**Background**
Indoor 35 kV switchgear feeds transformers through a load switch. The switch can open normal load and modest overloads, but not a short circuit. Each phase needs a high-voltage current-limiting back-up fuse link, with a striker pin that trips the switch. The link works once and is then replaced.

**Goals**
- Carry 63 A continuously at 50 Hz in air of 40 °C, losing no more than 220 W.
- Break 31.5 kA at 40.5 kV, limiting the current before its first peak and venting nothing.
- Break every fault current above 300 A. Below that the switch breaks, but a lasting overload must still fire the striker.
- Striker, medium class: 0.5 to 1.5 J, at least 20 N when 20 mm beyond the contact, and at least 25 mm out in the end. It must stay out.

**Constraints**
- It clips sideways into existing bases to IEC 60282-1 type I and DIN 43625: contacts 45 ±1 mm across and 33 +2/-0 mm long, shoulders 537 +0/-1 mm apart, body at most 88 mm across.
- The pin leaves on the axis of one contact, where the trip lever stands.
- It withstands a 185 kV impulse between its ends, with at least 400 mm of creepage.
- Mass at most 6.5 kg. One person changes it without tools and must see which way round it goes.
- Switch rooms can be damp; the inside must stay dry.
- Volume is 20,000 a year. The maker is a fuse works with presses, lathes and bench assembly. Its press feeds strip in lengths of 1,250 mm at most.

# The design

**What the link has to survive**

Three cases set the design.
- **Steady load.** 63 A, with heat leaving through the body and clips.
- **Short circuit.** Many arcs in series must oppose 40.5 kV. I work to 40 mm of conductor per kV and at most 250 V per arc. Until a breaking test gives the real peak, I design for 2.8 MPa inside. On a 74 mm bore that is 2.8 × 4,300 mm² = 12 kN on each cap.
- **Lasting overload.** The conductor must open and fire the striker long before silver would melt.

**1. Fit 1.8 m of conductor into a 537 mm body**

A straight strip has only 443 mm between its terminals. With holes every 7.5 mm that gives 59 arcs of 686 V, so it fails. I wind the strip as a helix with a 36 mm lead, which gives about 1,830 mm, or 45 mm per kV.

A plain round core would cover one face of the strip and keep sand from it. A six-ribbed ceramic star, 50 mm across, touches it only at the ribs. Quartz sand surrounds the rest, takes the arc's energy and fuses into glass.

**2. Three silver strips with 219 holes each**

Fine silver resists oxidation in hot sand. Each strip is 2.8 × 0.175 mm. Three in parallel heat three separate bands of sand, where one wide strip would heat one.
- Section: 3 × 0.49 = 1.47 mm², or 43 A/mm².
- A 2 mm hole leaves two 0.4 mm necks. The three strips then have 0.42 mm², or 150 A/mm², so the necks melt first.
- 40,500 V / 219 = 185 V for each arc.
- Neighbouring strips lie 8.8 mm apart, edge to edge.

Each strip carries a tin spot, which dissolves the silver when it melts. The middle of the strip is estimated to run at 210 °C, too close to tin's 232 °C. The spot therefore sits 180 mm from the middle, where it is cooler.

**3. A porcelain tube, no heavier than it must be**

The glaze may reach about 185 °C in an overload, which rules out an ordinary epoxy-glass tube. Porcelain also gives a clean creepage surface.

Filling the permitted 88 mm would mean a tube of about 86 mm. With the same bore it adds some 1.8 kg and brings the link to 7.3 kg. I use 75 mm outside and 57 mm inside. The wall is 9 mm, and 6.65 mm under the cap's groove. There, 2.8 MPa gives about 13.5 MPa of hoop stress at the bore.

**4. Two caps at each end, so that the joint can be reached**

With a single cap, the last joint to the core would be made blind. I put an inner cap on the tube first. Its six-sided socket stands 12 mm proud, and the legs of a U-shaped strap slide in it, which takes up length errors. The legs are brazed there in the open, and the outer cap is then pressed over.

Cement alone could hold the inner cap, but 12 kN would put about 5 MPa of shear on a brittle bond. The outer cap's lip is therefore rolled into a groove in the tube. The lip sets the skirt's thickness. At 1.0 mm it would hold about 12 kN, no more than the design load, and a short circuit could throw a cap off. At 1.4 mm it should hold at least 12 × 1.4 = 17 kN, as its strength grows no slower than its thickness. The skirt itself then sees 12,000 N / (π × 75 × 1.4 mm) = 36 MPa.

Caps and straps are silvered copper. The press fit is 0.07 mm tight on 74 mm and carries the current dry.

**5. A striker that fits above the core**

A solid pin with its spring behind would lengthen the striker by about 45 mm and push it into the core. That would cost some 190 mm of each strip. A hollow pin holds the spring instead.
- Spring: 1.2 mm wire, 2.09 N/mm, compressed from 91 to 53.2 mm, so 37.8 × 2.09 = 79 N.
- Travel is 32 mm. The pin starts 1.5 mm below the contact face and ends 30.5 mm beyond it.
- Energy: (79 + 12) / 2 × 0.032 = 1.46 J.

A 0.4 mm hard stainless wire holds the pin back at 79 / 0.126 = 630 MPa. A nichrome feed wire links it to the far terminal. This path has about 13 Ω, so it takes only about 0.25 A at rated load. When the strips open, the current moves to it and the holding wire melts. A steatite plug insulates the wire's anchored end from the housing, so the current must run along the wire before it returns through pin, spring and housing to the cap.

**6. Keep the damp out**

Silicone O-rings seal each cap (26% squeeze) and the pin (17%). The guide bush is soldered in, and the sand hole gets a bedded plug. A dot of solder closes the holding wire's hole in the pin's tip; its flux is free of chlorides, which could crack the loaded wire. Neutral-curing silicone fills the groove at each cap's rim and buries the lip's live edge. The red paper disc is only a dust cover.

**Making it, at 20,000 a year**

- **Tube:** turned from an extruded green pug, glazed, fired, then ground on seats, grooves and ends. It needs grinding stock there.
- **Core:** extruded, grooved green, fired and ground at the ends. Extrusion asks for one section; the grooves and end seats are cut into it.
- **Caps, inner caps, collars, filler plug:** blanked and drawn. They need one sheet thickness and round corners. The press seats are turned afterwards.
- **Straps:** progressive die, with the hole clear of the bends.
- **Strips:** about 1,900 mm long, beyond the press's 1,250 mm feed, so they are laser cut. Holes stay clear of the rib bends.
- **Bush, housing, pin:** turned from free-cutting brass.
- **Base plug:** dry pressed and fired, without undercuts.
- **Springs and wires:** coiled, headed or formed from stock wire.
- **Washers, disc, label:** die cut.
- **Bought:** O-rings, crimp sleeve, tin preforms. The brief gives the works no kiln or laser, so the ceramics and the 60,000 cut strips a year must be ordered too. Whether suppliers can deliver that many isn't shown; they must be asked before release.

**Order of assembly**

1. Weld the straps to the collars, silver them, and cement the collars on the core.
2. Wind and weld the strips, add the tin spots and measure resistance.
3. Slide the core into the tube. Fit the mica washers and inner caps, and braze the straps.
4. Arm and prove the striker on the bench, then close the wire's hole with solder. Solder the bush into its cap, fit the pin's O-ring and screw the striker on.
5. Draw the feed wire through the core, press on the striker cap over its O-ring, and braze the wire to the far strap.
6. Fit the other O-ring and cap, and roll both lips.
7. Vibrate in the sand, then bed and bulge the plug.
8. Seal the rims, and add disc and label, printed with an arrow toward the striker.

**Check against the brief**

| Target | Verdict |
|---|---|
| Contacts 45 ± 1 mm across, 33 to 35 mm long | Met: 45 mm across, 33.5 mm long |
| Shoulders 536 to 537 mm; body up to 88 mm | Met as drawn: 536.5 mm, which leaves ±0.5 mm for tube, washers and caps together; 76.8 mm |
| 63 A in air of 40 °C; loss up to 220 W | To be tested: strips estimated at 210 °C; 63² × 0.049 Ω hot = 195 W |
| 31.5 kA, limited, nothing vented | To be tested: lips estimated at 17 kN, against 12 kN on each cap |
| Breaks above 300 A | To be tested: estimated from 250 A |
| Overload fires the striker | To be tested |
| 25 mm out, on the axis, stays out | To be tested: 30.5 mm, with 12 N still on the pin while the spring is new |
| 20 N at 20 mm out | To be tested: 34 N from a new spring, which leaves 14 N for the seal's friction and for ageing |
| 0.5 to 1.5 J | To be tested: 1.46 J nominal |
| 185 kV impulse | To be tested: 484 mm between caps |
| Creepage 400 mm | Met: 477 mm over glaze alone |
| Mass 6.5 kg | Met: 5.5 kg with sand |
| Changed by one person, right way round | Met: pulls out of the clips; the red disc marks the striker's end. The label's arrow isn't in the model yet |
| Dry inside | To be tested |

Weak spots that stay open, except the last, which the brief provides for:
- Striker energy is only 3% under its upper limit, so springs must be sorted by force.
- The spring waits for years in the heat at 8 × 79 × 6.6 / (π × 1.2³) = 770 MPa of shear. It may lose force, so it needs an ageing test.
- The holding wire's small head presses on the brass pin at 79 / 0.226 = 350 MPa. It may bed in, so each armed striker is proved before fitting. That can't show years of creep in the heat, so the ageing test must be run on whole armed strikers.
- The dry press joints need a heat-cycling test.
- Below its least breaking current, the link depends on the switch.

To settle before release, besides the supply of ceramics and strips:
- The lips' 17 kN is an estimate, and thicker copper presses harder on the porcelain as it is rolled. A pull test must show that they hold clearly more than 12 kN without cracking the porcelain.

design.py (build123d, millimetres) builds the pieces and their assembly, and ends with product, the parts list, where each made piece names the folder of its shop programs. Its other words: bodies: what moves as one, the first standing still; joins: how the copies of a body hold; joints: a tree, each at 0 in the pose drawn; holds_by: the pair that keeps a setting, or hand, or load; flexible: thin and springy; stops: copies that meet at the end of a range; springs: their two ends; order: each copy with the way it comes from, and how far; show: about six seconds of the product at work; stands: false if it is held, hung or bolted down; mounted: what a wall, door or bench holds; set: formed after fitting; in_place: wound, tied or threaded where it sits; yearly: how many are made in a year; spec: the ratings, loads, sizes and flows of such a product; tools: tool points with their payload; fills: oil, gas, sand, potting or vacuum in a vessel, not drawn.

FILE: design.py
"""High-voltage current-limiting back-up fuse link, 40.5 kV, 63 A, with a spring striker."""
from math import atan, cos, degrees, hypot, pi, radians, sin, tan

from build123d import *


# Caps; the contacts fit the clips of IEC 60282-1 type I / DIN 43625: body 537 +0/-1, contacts 33 +2/-0 long
BODY_L, UNDERSIZE = 537, 0.5
CONTACT_D, CONTACT_L = 45, 33.5
SKIRT_D, SKIRT_L, CAP_R = 76.8, 26, 3
CAP_T, INNER_T = 1.6, 1.2  # sheet of cap and inner cap; the cap's is thicker for the sake of its lip
RECESS_D, RECESS_H, RECESS_RAMP = 23.5, 0.5, 1.2  # seat of the seal disc or the filler plug
LIP_L, LIP_ANGLE, LIP_R, LIP_EDGE = 2.5, 45, 2.4, 0.3  # rolled into the tube's groove, under the rim seal
LIP_DROP = 0.08  # lays the lip's inner face on the groove's slope
SKIM, BORE_L = 0.2, 26  # cut from the drawn walls where cap and inner cap fit
MOUTH_LEAD, MOUTH_LEAD_L = 0.4, 1  # leads the cap over the seal ring
INNER_L, INNER_R = 14, 3.6
SOCKET_H, SOCKET_CORNER = 12, 3  # the inner cap's six-sided socket for the strap
WASHER_D, WASHER_T = 66, 0.5
TIGHT, PLATING = 0.07, 0.005  # interference of cap on inner cap, both IT7, with their silver on
BOND = 0.15  # gap over the tube's seats
FILLER_D, FILLER_L, FILLER_R = 13.1, 6.4, 1
BULGE_TOP, BULGE_H, BULGE_DRAW = 1.4, 1.3, 1  # the filler plug's bead, and what it shortens the cup by

# Tube, seals and label
TUBE_D = 75
TUBE_BORE, TUBE_CHAMFER, SEAT_LEAD = 57, 1.5, 0.1
LOCK_H, LOCK_W, LOCK_R = 1.7, 3, 0.8  # groove for the cap's lip
RING_BORE, RING_CORD, RING_ROOM = 71, 1.5, 2.2
BEAD_W, DISC_D = 3.5, 22
FILM_T, DISC_T = 0.15, 0.05
LABEL_L, LABEL_W, LABEL_X, LABEL_TILT = 100, 50, 8, 12

# Star core, terminals and elements
CORE_L, CORE_D, CORE_HUB, CORE_BORE = 470, 50, 24, 12
CORE_SEAT_D, CORE_SEAT_L, CORE_CHAMFER = 45.3, 14.5, 1.5
RIBS, RIB_W, RIB_FILLET, GROOVE_W = 6, 3, 1.5, 8  # the grooves leave room for 1% of scatter in firing
COLLAR_AF, COLLAR_L, COLLAR_T, COLLAR_CORNER, COLLAR_R = 42, 14, 0.5, 3, 2
STRAP_W, STRAP_T, STRAP_R, STRAP_BASE = 16, 0.8, 1, 34
ELEMENTS, STRIP_W, STRIP_T = 3, 2.8, 0.175  # 29.5 milliohms together
LEAD, SPANS, PLAIN_SPANS = 36, 77, 2  # 1830 between the collars; a span runs from rib to rib
NECKS, NECK_HOLE, NECK_PITCH = 3, 2, 7.5  # holes in a span; 219 in series, at 185 V each
SPOT_D, SPOT_T, SPOT_SPAN = 2.5, 0.6, 8  # tin: under 180 C at 63 A, molten from 1.2 times that current

# Striker: 79 N at rest, 37 N after 20, 12 N when out, 1.46 J
STROKE = 32  # the pin then stands 30.5 beyond the contact
PIN_D, PIN_BORE, PIN_TIP, PIN_CHAMFER, PIN_SUNK, TAIL_L = 9.8, 8.2, 1.5, 0.7, 1, 3
PLAY = 0.2  # pin in bush and housing, bush in its cap, plug in the housing
BUSH_D, BUSH_L, FLANGE_D, FLANGE_T = 13.5, 13, 17, 4.6
THREAD_D, THREAD_PITCH, THREAD_L, RELIEF_D, RELIEF_W = 14, 1, 8.5, 12.6, 1.5  # M14 x 1
PIN_RING_BORE, GLAND_D, GLAND_W, GLAND_TOP = 9.5, 12.3, 2, 3
HOUSING_AF, HOUSING_L, HOUSING_BORE, HOUSING_T, TAP_HOLE_L = 16, 51, 12, 1.5, 11
SPRING_D, SPRING_WIRE, SPRING_COILS, SPRING_FREE = 7.8, 1.2, 35, 91
PLUG_D, PLUG_L, PLUG_HOLE, PLUG_CHAMFER, SPIGOT_D, SPIGOT_L = 10, 3, 1, 0.4, 5, 4
WIRE_D, WIRE_HOLE, HEAD_D, HEAD_H = 0.4, 0.45, 0.7, 0.4  # holding wire
SPADE_W, SPADE_T, SPADE_L = 0.7, 0.18, 2  # its end, flattened behind the eyelet
EYELET_D, EYELET_L = 2, 6
FEED_D, COIL_R, COIL_PITCH, COIL_TURNS = 0.45, 3, 5, 93  # feed wire, 1810 long, 12.5 ohms; outlasts the holding wire
WIRE_LAP, WIRE_BEND, WIRE_TAIL = 3, 1, 13  # its ends
COIL_BLEND = 0.08  # the share of a turn that runs into each end

# Sizes that follow; stations are measured along the axis from the middle
AXIS_Z = SKIRT_D / 2
SHOULDER = (BODY_L - UNDERSIZE) / 2
FACE = SHOULDER + CONTACT_L
RIM = SHOULDER - SKIRT_L
INNER_TOP = SHOULDER - CAP_T
TUBE_END = INNER_TOP - INNER_T - WASHER_T
STEP = INNER_TOP - INNER_L - RING_ROOM
RECESS = FACE - RECESS_H
CAP_HOLE = BUSH_D + PLAY
SKIRT_T = CAP_T - SKIM
SKIRT_BORE = SKIRT_D - 2 * SKIRT_T
INNER_D = SKIRT_BORE + TIGHT
LARGE_SEAT = SKIRT_BORE - 2 * BOND
SMALL_SEAT = INNER_D - 2 * (INNER_T - SKIM + BOND)
COLLAR_TOP = CORE_L / 2 + COLLAR_T
STRAP_H = INNER_TOP + SOCKET_H - COLLAR_TOP
RIB_ANGLE = 360 / RIBS
FLAT = (COLLAR_AF - 2 * COLLAR_CORNER) * tan(pi / RIBS)
CORNER_ARC = (COLLAR_CORNER + STRIP_T / 2) * radians(RIB_ANGLE)
RISE = LEAD / RIBS
SLOPE = RISE / (FLAT + CORNER_ARC)
FIRST_SPAN = -(SPANS - 1) * RISE / 2
SPAN_PLACES = [Pos(Z=FIRST_SPAN + i * RISE) * Rot(Z=i * RIB_ANGLE) for i in range(SPANS)]
ON_STRIP = Plane.YZ.offset(COLLAR_AF / 2 + STRIP_T).location * Rot(Z=degrees(atan(SLOPE)))
GUIDE_BORE = PIN_D + PLAY
TAIL_D = HOUSING_BORE - PLAY
SHANK_L = BUSH_L - PIN_SUNK + STROKE
PIN_L = SHANK_L + TAIL_L
MOUTH = RECESS - CAP_T - FLANGE_T
FLOOR = MOUTH - HOUSING_L
TIP = RECESS - PIN_SUNK
SPRING_L = TIP - PIN_TIP - FLOOR - HOUSING_T
ANCHOR = FLOOR - PLUG_L - EYELET_L
WIRE_DROP = ANCHOR + WIRE_LAP + COLLAR_TOP + STRAP_T + FEED_D / 2
WIRE_LEAD = WIRE_DROP - COIL_TURNS * COIL_PITCH - WIRE_BEND
LABEL_ANGLE = degrees(2 * LABEL_W / (TUBE_D + FILM_T))
ON_BASE = (Align.CENTER, Align.CENTER, Align.MIN)
HANGING = (Align.CENTER, Align.CENTER, Align.MAX)


def drawn_shell(middle, wall, radius):
    """A round drawn cup, from the corners of its wall's middle line and their outside radius."""
    with BuildPart() as shell:
        with BuildSketch(Plane.XZ):
            with BuildLine():
                FilletPolyline(*middle, radius=radius - wall / 2)
            trace(line_width=wall)
        revolve(axis=Axis.Z)
    return shell.part


def hexagon(across, corner):
    with BuildSketch() as plan:
        RegularPolygon(across / 2, RIBS, major_radius=False, rotation=RIB_ANGLE / 2)
        fillet(plan.vertices(), corner)
    return plan.sketch


def seat_line(stock=0):
    """The ground end of the tube, from the glaze outward: groove, large seat, small seat and chamfer."""
    large, small, floor = LARGE_SEAT / 2 + stock, SMALL_SEAT / 2 + stock, LARGE_SEAT / 2 - LOCK_H + stock
    rim, step, end = RIM + stock / 2, STEP + stock / 2, TUBE_END + stock / 2
    with BuildLine() as line:
        FilletPolyline((TUBE_D / 2, rim - BEAD_W), (floor, rim - LOCK_W),
                       (floor, rim - LOCK_H / tan(radians(LIP_ANGLE))), (large, rim), radius=LOCK_R)
        Polyline((large, rim), (large, step - 3 * SEAT_LEAD), (large - SEAT_LEAD, step), (small, step),
                 (small, end - TUBE_CHAMFER), (small - TUBE_CHAMFER, end))
    return line.wire()


def rolled_lip():
    """The end of the cap's skirt, with its knee just below z = 0."""
    middle, angle = (SKIRT_D - SKIRT_T) / 2, radians(LIP_ANGLE)
    edge = (middle - LIP_L * sin(angle), -LIP_DROP - LIP_L * cos(angle))
    with BuildPart() as lip:
        add(drawn_shell([(middle, LIP_R), (middle, -LIP_DROP), edge], SKIRT_T, LIP_R))
        fillet(lip.edges().filter_by(GeomType.CIRCLE).sort_by(Axis.Z)[0], LIP_EDGE)
    return lip.part


def make_tube(stock=0):
    """stock is what the fired tube has on its ground ends."""
    seats = seat_line(stock)
    with BuildPart() as tube:
        with BuildSketch(Plane.XZ):
            with BuildLine():
                add(seats)
                Polyline(seats @ 0, (TUBE_D / 2, 0), (TUBE_BORE / 2, 0), (TUBE_BORE / 2, (seats @ 1).Y), seats @ 1)
            make_face()
            mirror(about=Plane.XZ)
        revolve(axis=Axis.Z)
    return tube.part


def make_cap(bored=True, rolled=True):
    """The hole takes the striker at one end of the link, and lets the sand in at the other."""
    contact, skirt, bore = (CONTACT_D - CAP_T) / 2, (SKIRT_D - CAP_T) / 2, SKIRT_BORE / 2
    face, floor, shoulder = -CAP_T / 2, -RECESS_H - CAP_T / 2, -CONTACT_L - CAP_T / 2
    knee, rim = RIM - FACE, RIM - FACE - LIP_L
    with BuildPart() as cap:
        add(drawn_shell([(0, floor), (RECESS_D / 2, floor), (RECESS_D / 2 + RECESS_RAMP, face), (contact, face),
                         (contact, shoulder), (skirt, shoulder), (skirt, rim)], CAP_T, CAP_R))
        Hole(CAP_HOLE / 2)
        if bored:
            with BuildSketch(Plane.XZ):
                Polygon((0, rim), (bore + MOUTH_LEAD, rim), (bore, rim + MOUTH_LEAD_L), (bore, rim + BORE_L),
                        (0, rim + BORE_L), align=None)
            revolve(axis=Axis.Z, mode=Mode.SUBTRACT)
        if rolled:
            split(bisect_by=Plane.XY.offset(knee + LIP_R))
            add(Pos(Z=knee) * rolled_lip())
    return cap.part


def make_inner_cap(turned=True):
    """The socket centres the strap and holds its legs out for the brazing tongs; the sand goes in through it."""
    sleeve = (INNER_D - INNER_T) / 2 + SKIM
    with BuildPart() as cap:
        add(drawn_shell([(0, -INNER_T / 2), (sleeve, -INNER_T / 2), (sleeve, -INNER_L)], INNER_T, INNER_R))
        if turned:
            Cylinder(INNER_D / 2, INNER_L, align=HANGING, mode=Mode.INTERSECT)
        extrude(hexagon(STRAP_BASE + 2 * INNER_T, SOCKET_CORNER + INNER_T), SOCKET_H)
        extrude(hexagon(STRAP_BASE, SOCKET_CORNER), SOCKET_H, both=True, mode=Mode.SUBTRACT)
        for side, radius in (1, INNER_R), (2, INNER_R - INNER_T):
            flange = cap.faces().filter_by(Plane.XY).sort_by(Axis.Z)[side]
            fillet(flange.inner_wires()[0].edges(), radius)
    return cap.part


def make_filler_plug(bulged=True):
    """A flanged cup; a rubber punch bulges a bead out behind the cap's wall."""
    wall, side, apex = RECESS_H, (FILLER_D - RECESS_H) / 2, -BULGE_TOP - BULGE_H
    bead = [(side, apex + BULGE_H), (side + BULGE_H, apex), (side, apex - BULGE_H)] if bulged else []
    floor = BULGE_DRAW * bulged - FILLER_L
    return drawn_shell([(DISC_D / 2, wall / 2), (side, wall / 2), *bead, (side, floor), (0, floor)], wall, FILLER_R)


def make_cushion_washer():
    with BuildPart() as washer:
        Cylinder(WASHER_D / 2, WASHER_T, align=ON_BASE)
        Hole(TUBE_BORE / 2)
    return washer.part


def make_seal_ring(bore=RING_BORE):
    with BuildPart() as ring:
        Torus((bore + RING_CORD) / 2, RING_CORD / 2)
    return ring.part


def make_pin_ring():
    return make_seal_ring(PIN_RING_BORE)


def make_rim_seal():
    """Sealant, wiped flush between the cap's knee and the glaze; it buries the lip's live edge."""
    floor = LARGE_SEAT / 2 - LOCK_H
    with BuildPart() as bead:
        with BuildSketch(Plane.XZ) as section:
            Polygon((floor, -LOCK_W), (TUBE_D / 2, -BEAD_W), (SKIRT_D / 2, 0),
                    (floor, -LOCK_H / tan(radians(LIP_ANGLE))), align=None)
            fillet(section.vertices().group_by(Axis.X)[0], LOCK_R)
        revolve(axis=Axis.Z)
        add(rolled_lip(), mode=Mode.SUBTRACT)
    return bead.part


def make_star_core(stock=0):
    """Each rib is grooved where an element crosses it; the ends are ground for the collars, which takes off stock."""
    end, seat, step = CORE_L / 2 + stock, CORE_SEAT_D / 2 + stock, CORE_L / 2 - CORE_SEAT_L
    corner = Rot(Z=RIB_ANGLE / 2) * Pos((COLLAR_AF / 2 - COLLAR_CORNER) / cos(pi / RIBS), 0, RISE / 2)
    crossings = [Rot(Z=n * 360 / ELEMENTS) * span * corner for span in SPAN_PLACES[1:-2] for n in range(ELEMENTS)]
    with BuildPart() as groove:  # its floor is rounded to the ribbon's bend
        Box(2 * COLLAR_CORNER, 1.5 * RIB_W, GROOVE_W, align=(Align.MIN, Align.CENTER, Align.CENTER))
        Cylinder(COLLAR_CORNER, GROOVE_W, rotation=(0, 0, 180), mode=Mode.SUBTRACT)
    with BuildPart() as core:
        with BuildSketch() as star:
            Circle(CORE_HUB / 2)
            with PolarLocations(CORE_D / 2, RIBS, RIB_ANGLE / 2):
                Rectangle(CORE_D, RIB_W)
            fillet(star.vertices().sort_by_distance((0, 0, 0))[:2 * RIBS], RIB_FILLET)
        extrude(amount=end, both=True)
        with BuildSketch(Plane.XZ):
            Polygon((CORE_BORE / 2, 0), (CORE_D / 2, 0), (CORE_D / 2, step), (seat, step),
                    (seat, end - CORE_CHAMFER), (seat - CORE_CHAMFER, end), (CORE_BORE / 2, end), align=None)
            mirror(about=Plane.XZ)
        revolve(axis=Axis.Z, mode=Mode.INTERSECT)
        with Locations(crossings):
            add(groove.part, mode=Mode.SUBTRACT)
    return core.part


def make_collar():
    """A six-sided cup; the elements' ends lie on its flats."""
    with BuildPart() as collar:
        extrude(hexagon(COLLAR_AF, COLLAR_CORNER), -COLLAR_L)
        fillet(collar.edges().group_by(Axis.Z)[-1], COLLAR_R)
        with BuildPart(mode=Mode.SUBTRACT) as hollow:
            extrude(Pos(Z=-COLLAR_T) * hexagon(COLLAR_AF - 2 * COLLAR_T, COLLAR_CORNER - COLLAR_T), -COLLAR_L)
            fillet(hollow.edges().group_by(Axis.Z)[-1], COLLAR_R - COLLAR_T)
        Hole(CORE_BORE / 2)
    return collar.part


def make_strap():
    """A U whose base lies on the collar. Its legs slide in the inner cap's socket, which takes up all lengths."""
    leg, base = (STRAP_BASE - STRAP_T) / 2, STRAP_T / 2
    with BuildPart() as strap:
        with BuildSketch(Plane.YZ):
            with BuildLine():
                FilletPolyline((-leg, STRAP_H), (-leg, base), (leg, base), (leg, STRAP_H), radius=STRAP_R + STRAP_T / 2)
            trace(line_width=STRAP_T)
        extrude(amount=STRAP_W / 2, both=True)
        Hole(CORE_BORE / 2)
    return strap.part


def make_element():
    """Perforated silver ribbon, wound from rib to rib; it is plain where it lies on and leaves the collars."""
    height = STRIP_W * hypot(1, SLOPE)
    middle = (COLLAR_AF + STRIP_T) / 2
    with BuildSketch(Plane.XZ.offset(-FLAT / 2)) as section:
        with Locations((middle, SLOPE * FLAT / 2)):
            Rectangle(STRIP_T, height)
    with BuildPart() as end_span:
        extrude(section.sketch, FLAT * hypot(1, SLOPE), dir=(0, -1, -SLOPE))
    with BuildPart() as free_span:
        add(end_span.part)
        with BuildSketch(ON_STRIP):
            with GridLocations(NECK_PITCH, 0, NECKS, 1):
                Circle(NECK_HOLE / 2)
        extrude(amount=2 * STRIP_T, both=True, mode=Mode.SUBTRACT)
    with BuildPart() as corner:
        with BuildLine():
            Helix(RIBS * SLOPE * CORNER_ARC, SLOPE * CORNER_ARC, COLLAR_CORNER + STRIP_T / 2,
                  center=(COLLAR_AF / 2 - COLLAR_CORNER, FLAT / 2, SLOPE * FLAT / 2))
        sweep(section.sketch, is_frenet=True)
    with BuildPart() as element:
        with Locations(SPAN_PLACES[:PLAIN_SPANS] + SPAN_PLACES[-PLAIN_SPANS:]):
            add(end_span.part)
        with Locations(SPAN_PLACES[PLAIN_SPANS:-PLAIN_SPANS]):
            add(free_span.part)
        with Locations(SPAN_PLACES[:-1]):
            add(corner.part)
    return element.part


def make_tin_spot():
    """Melted on between two holes. In a lasting overload it dissolves the silver, long before that would melt."""
    with BuildPart() as spot:
        Cylinder(SPOT_D / 2, SPOT_T, align=ON_BASE)
    return spot.part


def make_guide_bush():
    """Guides, seals and stops the pin. The flange bears under the cap's face, and the armed housing screws on."""
    bore, root, back = GUIDE_BORE / 2, RELIEF_D / 2, -CAP_T - FLANGE_T
    with BuildPart() as bush:
        with BuildSketch(Plane.XZ):
            Polygon((bore, 0), (bore, -BUSH_L), (root, -BUSH_L), (THREAD_D / 2, THREAD_D / 2 - root - BUSH_L),
                    (THREAD_D / 2, back - RELIEF_W), (root, back - RELIEF_W), (root, back), (FLANGE_D / 2, back),
                    (FLANGE_D / 2, -CAP_T), (BUSH_D / 2, -CAP_T), (BUSH_D / 2, 0), align=None)
        revolve(axis=Axis.Z)
        with Locations((0, 0, -GLAND_TOP)):
            Cylinder(GLAND_D / 2, GLAND_W, align=HANGING, mode=Mode.SUBTRACT)
    return bush.part


def make_striker_housing():
    """A cup of hexagon bar, tapped at its mouth for the guide bush."""
    with BuildPart() as housing:
        with BuildSketch():
            RegularPolygon(HOUSING_AF / 2, 6, major_radius=False)
        extrude(amount=-HOUSING_L)
        Hole(THREAD_D / 2, THREAD_L)
        Hole((THREAD_D - THREAD_PITCH) / 2, TAP_HOLE_L)
        Hole(HOUSING_BORE / 2, HOUSING_L - HOUSING_T)
        Hole((SPIGOT_D + PLAY) / 2)
    return housing.part


def make_striker_pin():
    """Hollow for the spring; the tail's square shoulder meets the guide bush at the end of the stroke."""
    with BuildPart() as pin:
        Cylinder(PIN_D / 2, SHANK_L, align=HANGING)
        chamfer(pin.edges().sort_by(Axis.Z)[-1], PIN_CHAMFER)
        with Locations((0, 0, -SHANK_L)):
            Cylinder(TAIL_D / 2, TAIL_L, align=HANGING)
        with Locations((0, 0, -PIN_TIP)):
            Cylinder(PIN_BORE / 2, PIN_L, align=HANGING, mode=Mode.SUBTRACT)
        Hole(WIRE_HOLE / 2)
    return pin.part


def make_spring():
    with BuildPart() as spring:
        Cylinder(SPRING_D / 2, SPRING_L, align=ON_BASE)
        Hole(SPRING_D / 2 - SPRING_WIRE)
    return spring.part


def make_base_plug():
    """Insulates the holding wire from the housing; its spigot centres the spring."""
    with BuildPart() as plug:
        Cylinder(PLUG_D / 2, PLUG_L, align=HANGING)
        Cylinder(SPIGOT_D / 2, SPIGOT_L, align=ON_BASE)
        rims = plug.edges().filter_by(GeomType.CIRCLE).sort_by(Axis.Z)
        chamfer([rims[0], rims[-1]], PLUG_CHAMFER)
        Hole(PLUG_HOLE / 2)
    return plug.part


def make_holding_wire(flattened=True):
    """The head bears on the pin's tip, and the flattened end behind the eyelet."""
    with BuildPart() as wire:
        Cylinder(HEAD_D / 2, HEAD_H, align=ON_BASE)
        Cylinder(WIRE_D / 2, TIP - ANCHOR, align=HANGING)
        with Locations((0, 0, ANCHOR - TIP)):
            if flattened:
                Box(SPADE_T, SPADE_W, SPADE_L, align=HANGING)
            else:
                Cylinder(WIRE_D / 2, SPADE_L, align=HANGING)
    return wire.part


def make_eyelet():
    """As crimped on the holding wire."""
    with BuildPart() as eyelet:
        Cylinder(EYELET_D / 2, EYELET_L, align=HANGING)
        Hole(WIRE_D / 2)
    return eyelet.part


def make_feed_wire():
    """A straight lead from the eyelet, an open coil down the core, and a tail that lies on the far strap."""
    turn = Helix(COIL_PITCH, COIL_PITCH, COIL_R)
    top = Plane((WIRE_BEND, -COIL_R, -WIRE_LEAD - WIRE_BEND), x_dir=(0, 1, 0), z_dir=(0, 0, -1))
    turns = [turn.trim(COIL_BLEND, 1), *[turn] * (COIL_TURNS - 2), turn.trim(0, 1 - COIL_BLEND)]
    coil = [top.offset(n * COIL_PITCH) * edge for n, edge in enumerate(turns)]
    with BuildPart() as wire:
        with BuildLine() as path:
            add(coil)
            lead = Line((0, 0, 0), (0, 0, -WIRE_LEAD))
            tail = Line((2 * WIRE_BEND, 0, -WIRE_DROP), (WIRE_BEND + WIRE_TAIL, 0, -WIRE_DROP))
            for before, after in (lead, coil[0]), (coil[-1], tail):
                Spline(before @ 1, after @ 0, tangents=(before % 1, after % 0))
        with BuildSketch():
            Circle(FEED_D / 2)
        sweep(path=path.wire())
    return wire.part


def make_seal_disc():
    with BuildPart() as disc:
        Cylinder(DISC_D / 2, DISC_T, align=ON_BASE)
    return disc.part


def make_label():
    with BuildPart() as label:
        with BuildSketch(Plane.XZ):
            with Locations(((TUBE_D + FILM_T) / 2, 0)):
                Rectangle(FILM_T, LABEL_L)
        revolve(axis=Axis.Z, revolution_arc=LABEL_ANGLE)
    return label.part


if __name__ == "__main__":
    left, right = ends = [Pos(Z=AXIS_Z) * Rot(Y=way) for way in (-90, 90)]
    inner_cap, washer, ring, bead = make_inner_cap(), make_cushion_washer(), make_seal_ring(), make_rim_seal()
    cap, collar, strap, element = make_cap(), make_collar(), make_strap(), make_element()
    starts = [right * Rot(Z=n * 360 / ELEMENTS) for n in range(ELEMENTS)]
    spot_place, spot = SPAN_PLACES[SPOT_SPAN] * ON_STRIP * Pos(X=NECK_PITCH / 2), make_tin_spot()
    assembly = Compound(children=[
        right * make_tube(),  # Tube-1
        *[end * Pos(Z=FACE) * cap for end in ends],  # Cap
        left * Pos(Z=RECESS) * make_filler_plug(),  # Filler plug-1
        *[end * Pos(Z=INNER_TOP) * Rot(Z=90) * inner_cap for end in ends],  # Inner cap
        *[end * Pos(Z=TUBE_END) * washer for end in ends],  # Cushion washer
        *[end * Pos(Z=STEP + RING_ROOM / 2) * ring for end in ends],  # Seal ring
        *[end * Pos(Z=RIM) * bead for end in ends],  # Rim seal
        right * make_star_core(),  # Star core-1
        *[end * Pos(Z=COLLAR_TOP) * collar for end in ends],  # Collar
        *[end * Pos(Z=COLLAR_TOP) * strap for end in ends],  # Strap
        *[start * element for start in starts],  # Element
        *[start * spot_place * spot for start in starts],  # Tin spot
        right * Pos(Z=RECESS) * make_guide_bush(),  # Guide bush-1
        right * Pos(Z=RECESS - GLAND_TOP - GLAND_W / 2) * make_pin_ring(),  # Pin ring-1
        right * Pos(Z=MOUTH) * make_striker_housing(),  # Striker housing-1
        right * Pos(Z=TIP) * make_striker_pin(),  # Striker pin-1
        right * Pos(Z=FLOOR + HOUSING_T) * make_spring(),  # Spring-1
        right * Pos(Z=FLOOR) * make_base_plug(),  # Base plug-1
        right * Pos(Z=TIP) * make_holding_wire(),  # Holding wire-1
        right * Pos(Z=FLOOR - PLUG_L) * make_eyelet(),  # Eyelet-1
        right * Rot(Z=90) * Pos(0, (EYELET_D + FEED_D) / 2, ANCHOR + WIRE_LAP) * make_feed_wire(),  # Feed wire-1
        right * Pos(Z=RECESS) * make_seal_disc(),  # Seal disc-1
        right * Pos(Z=LABEL_X) * Rot(Z=180 + LABEL_TILT - LABEL_ANGLE / 2) * make_label(),  # Label-1
    ])

LEFT, RIGHT = [-1, 0, 0], [1, 0, 0]
SIDES = (1, LEFT), (2, RIGHT)
THREAD = {"d": THREAD_D, "pitch": THREAD_PITCH}
product = {
    "name": "High-voltage current-limiting fuse link",
    "yearly": 20000,
    "pieces": {
        "Tube": {"folder": "tube", "material": "porcelain", "finish": "white glaze"},
        "Cap": {"folder": "cap", "material": "copper ETP", "finish": "silver", "set": True},
        "Filler plug": {"folder": "filler_plug", "material": "copper ETP", "finish": "silver", "set": True},
        "Inner cap": {"folder": "inner_cap", "material": "copper ETP", "finish": "silver"},
        "Cushion washer": {"folder": "cushion_washer", "material": "mica sheet", "finish": "mica sheet"},
        "Seal ring": {"bought": f"ORING {RING_BORE}x{RING_CORD}", "material": "silicone"},
        "Rim seal": {"folder": "rim_seal", "material": "silicone", "finish": "white silicone"},
        "Star core": {"folder": "star_core", "material": "ceramic C410", "finish": "ceramic"},
        "Collar": {"folder": "collar", "material": "copper ETP", "finish": "silver"},
        "Strap": {"folder": "strap", "material": "copper ETP", "finish": "silver"},
        "Element": {"folder": "element", "material": "fine silver", "finish": "silver", "flexible": True},
        "Tin spot": {"bought": f"tin solder preform {SPOT_D} x {SPOT_T}", "finish": "bare metal", "grams": 0.02},
        "Guide bush": {"folder": "guide_bush", "material": "brass C360", "finish": "brass", "threads": [
            {**THREAD, "male": True, "from": [0, 0, -BUSH_L], "to": [0, 0, MOUTH - RECESS - RELIEF_W]}]},
        "Pin ring": {"bought": f"ORING {PIN_RING_BORE}x{RING_CORD}", "material": "silicone"},
        "Striker housing": {"folder": "striker_housing", "material": "brass C360", "finish": "brass", "threads": [
            {**THREAD, "male": False, "from": [0, 0, 0], "to": [0, 0, -THREAD_L]}]},
        "Striker pin": {"folder": "striker_pin", "material": "brass C360", "finish": "red paint"},
        "Spring": {"folder": "spring", "material": "spring steel", "finish": "spring steel"},
        "Base plug": {"folder": "base_plug", "material": "ceramic steatite", "finish": "ceramic"},
        "Holding wire": {"folder": "holding_wire", "material": "stainless spring steel 301",
                         "finish": "stainless steel", "set": True},
        "Eyelet": {"bought": f"crimp sleeve {EYELET_D} x {EYELET_L}", "material": "stainless steel 304",
                   "finish": "stainless steel"},
        "Feed wire": {"folder": "feed_wire", "material": "nichrome", "finish": "bare metal", "flexible": True},
        "Seal disc": {"folder": "seal_disc", "material": "kraft paper", "finish": "#e0484e paper"},
        "Label": {"folder": "label", "material": "polyester film", "finish": "#e6eef0 plastic"},
    },
    # Load current: cap, inner cap, strap, collar, elements, and out by the same pieces at the other end.
    # Beside it: strap, feed wire, eyelet, holding wire, pin, spring, housing, guide bush, cap.
    "bodies": {"link": ["Tube-1"], "pin": ["Striker pin-1"]},
    "joins": [
        *[[f"Cap-{n}", f"Inner cap-{n}", "press"] for n in (1, 2)],  # dry silvered seats, which carry the current
        *[[f"Cap-{n}", "Tube-1", "crimp"] for n in (1, 2)],  # the rolled lip should hold 17 kN
        *[[f"Inner cap-{n}", "Tube-1", "glue"] for n in (1, 2)],  # silicate cement; the cap shuts it in
        *[[f"Cushion washer-{n}", "Tube-1", "glue"] for n in (1, 2)],  # tacked on with neutral alkoxy RTV
        *[[f"Collar-{n}", "Star core-1", "glue"] for n in (1, 2)],  # heat-proof silicate cement
        *[[f"Strap-{n}", f"Collar-{n}", "weld"] for n in (1, 2)],  # spot welds, before plating
        *[[f"Strap-{n}", f"Inner cap-{n}", "solder"] for n in (1, 2)],  # resistance brazed in spots
        *[[f"Element-{e + 1}", f"Collar-{n}", "weld"] for e in range(ELEMENTS) for n in (1, 2)],  # onto the silver
        *[[f"Tin spot-{e + 1}", f"Element-{e + 1}", "solder"] for e in range(ELEMENTS)],
        ["Feed wire-1", "Strap-1", "solder"],  # resistance brazed
        ["Feed wire-1", "Eyelet-1", "weld"],  # spot weld, before the eyelet goes on
        ["Eyelet-1", "Holding wire-1", "crimp"],
        ["Base plug-1", "Striker housing-1", "glue"],  # heat-proof silicate cement
        ["Guide bush-1", "Cap-2", "solder"],  # soft solder seals; the flange carries pressure and the pin's blow
        ["Filler plug-1", "Cap-1", "stake"],  # its flange is bedded in neutral alkoxy RTV
        ["Seal disc-1", "Cap-2", "glue"],  # self-adhesive; a dust cover, which the pin bursts with about 30 N
        ["Label-1", "Tube-1", "glue"],  # self-adhesive
    ],
    "joints": [{"name": "strike", "type": "slide", "on": "link", "moves": "pin", "at": [MOUTH, 0, AXIS_Z],
                "axis": RIGHT, "range": [0, STROKE], "holds_by": ["Holding wire-1", "Striker pin-1"]}],
    "stops": [{"joint": "strike", "at": STROKE, "between": ["Striker pin-1", "Guide bush-1"]}],
    "springs": [{"copy": "Spring-1", "from": ["link", [FLOOR + HOUSING_T, 0, AXIS_Z]],
                 "to": ["pin", [TIP - PIN_TIP, 0, AXIS_Z]]}],
    "fills": [{"in": "Tube-1", "of": "quartz sand", "litres": 1.16}],
    "order": [
        *[{"group": f"terminal {n}", "steps": [{"put": [f"Collar-{n}"]}, {"put": [f"Strap-{n}"], "from": way, "travel": 20}]}
          for n, way in SIDES],
        {"group": "wound core", "steps": [
            {"put": ["Star core-1"]},
            {"put": ["@terminal 1"], "from": LEFT, "travel": 30},
            {"put": ["@terminal 2"], "from": RIGHT, "travel": 30},
            *[{"put": [f"Element-{e + 1}"], "in_place": "wound"} for e in range(ELEMENTS)],
            *[{"put": [f"Tin spot-{e + 1}"], "travel": 10,
               "from": Vector(0, 0, -1).rotate(Axis.X, SPOT_SPAN * RIB_ANGLE + e * 360 / ELEMENTS)}
              for e in range(ELEMENTS)]]},
        {"group": "feed", "steps": [{"put": ["Eyelet-1"]}, {"put": ["Feed wire-1"], "from": LEFT, "travel": 15}]},
        {"group": "striker", "steps": [  # a cartridge, armed and proved on the bench
            {"put": ["Striker housing-1"]},
            {"put": ["Base plug-1"], "from": LEFT, "travel": 15},
            {"put": ["Spring-1"], "from": RIGHT, "travel": 60},
            {"put": ["Striker pin-1"], "from": RIGHT, "travel": 60},
            {"put": ["Holding wire-1"], "from": RIGHT, "travel": 75},
            # A jig holds the pin down while one die crimps the eyelet and flattens the wire's end
            # A dot of solder then seals the wire's hole in the pin's tip
            {"put": ["@feed"], "from": LEFT, "travel": 15}]},
        {"group": "striker end", "steps": [
            {"put": ["Cap-2"]},
            {"put": ["Guide bush-1"], "from": LEFT, "travel": 70},
            {"put": ["Pin ring-1"], "from": RIGHT, "travel": 15},  # greased, once the solder is cold
            {"put": ["@striker"], "from": LEFT, "travel": 70}]},
        {"put": ["Tube-1"]},
        {"put": ["@wound core"], "from": RIGHT, "travel": BODY_L},
        *[{"put": [f"{name}-{n}"], "from": way, "travel": 30}
          for name in ("Cushion washer", "Inner cap") for n, way in SIDES],
        {"put": ["Seal ring-2"], "from": RIGHT, "travel": 30},
        {"put": ["@striker end"], "from": RIGHT, "travel": BODY_L},
        {"put": ["Seal ring-1"], "from": LEFT, "travel": 30},
        {"put": ["Cap-1"], "from": LEFT, "travel": 50},  # both lips are rolled in while the caps are held home
        {"put": ["Filler plug-1"], "from": LEFT, "travel": 20},  # after the sand is vibrated in, to the brim
        {"put": ["Rim seal-1", "Rim seal-2"], "in_place": "poured"},
        {"put": ["Seal disc-1"], "from": RIGHT, "travel": 20},
        {"put": ["Label-1"], "from": [0, 0, 1], "travel": 40},
    ],
    "show": [{"move": {"strike": 0}, "seconds": 1.5}, {"move": {"strike": STROKE}, "seconds": 2},
             {"move": {"strike": STROKE}, "seconds": 2.5}],
    "stands": False,
    "mounted": ["Cap-1", "Cap-2"],  # in the clips of the base
    "spec": {"mates": [["Tube-1", f"HV fuse {BODY_L}"]], "size": [2 * FACE, SKIRT_D, SKIRT_D], "grams": 5500,
             "swap": {"pull": [0, 0, 1], "grip": "Tube-1", "release": "spring clips", "live": False, "tools": False},
             "volts": 40500, "amps": 63, "hz": 50, "ka": 31.5, "bil_kv": 185, "watts_lost": 195,
             "class": "back-up", "least_breaking_amps": 250,
             "hot": {"Feed wire-1": 210, **{f"Element-{e + 1}": 210 for e in range(ELEMENTS)}}},  # in air of 40 C
}
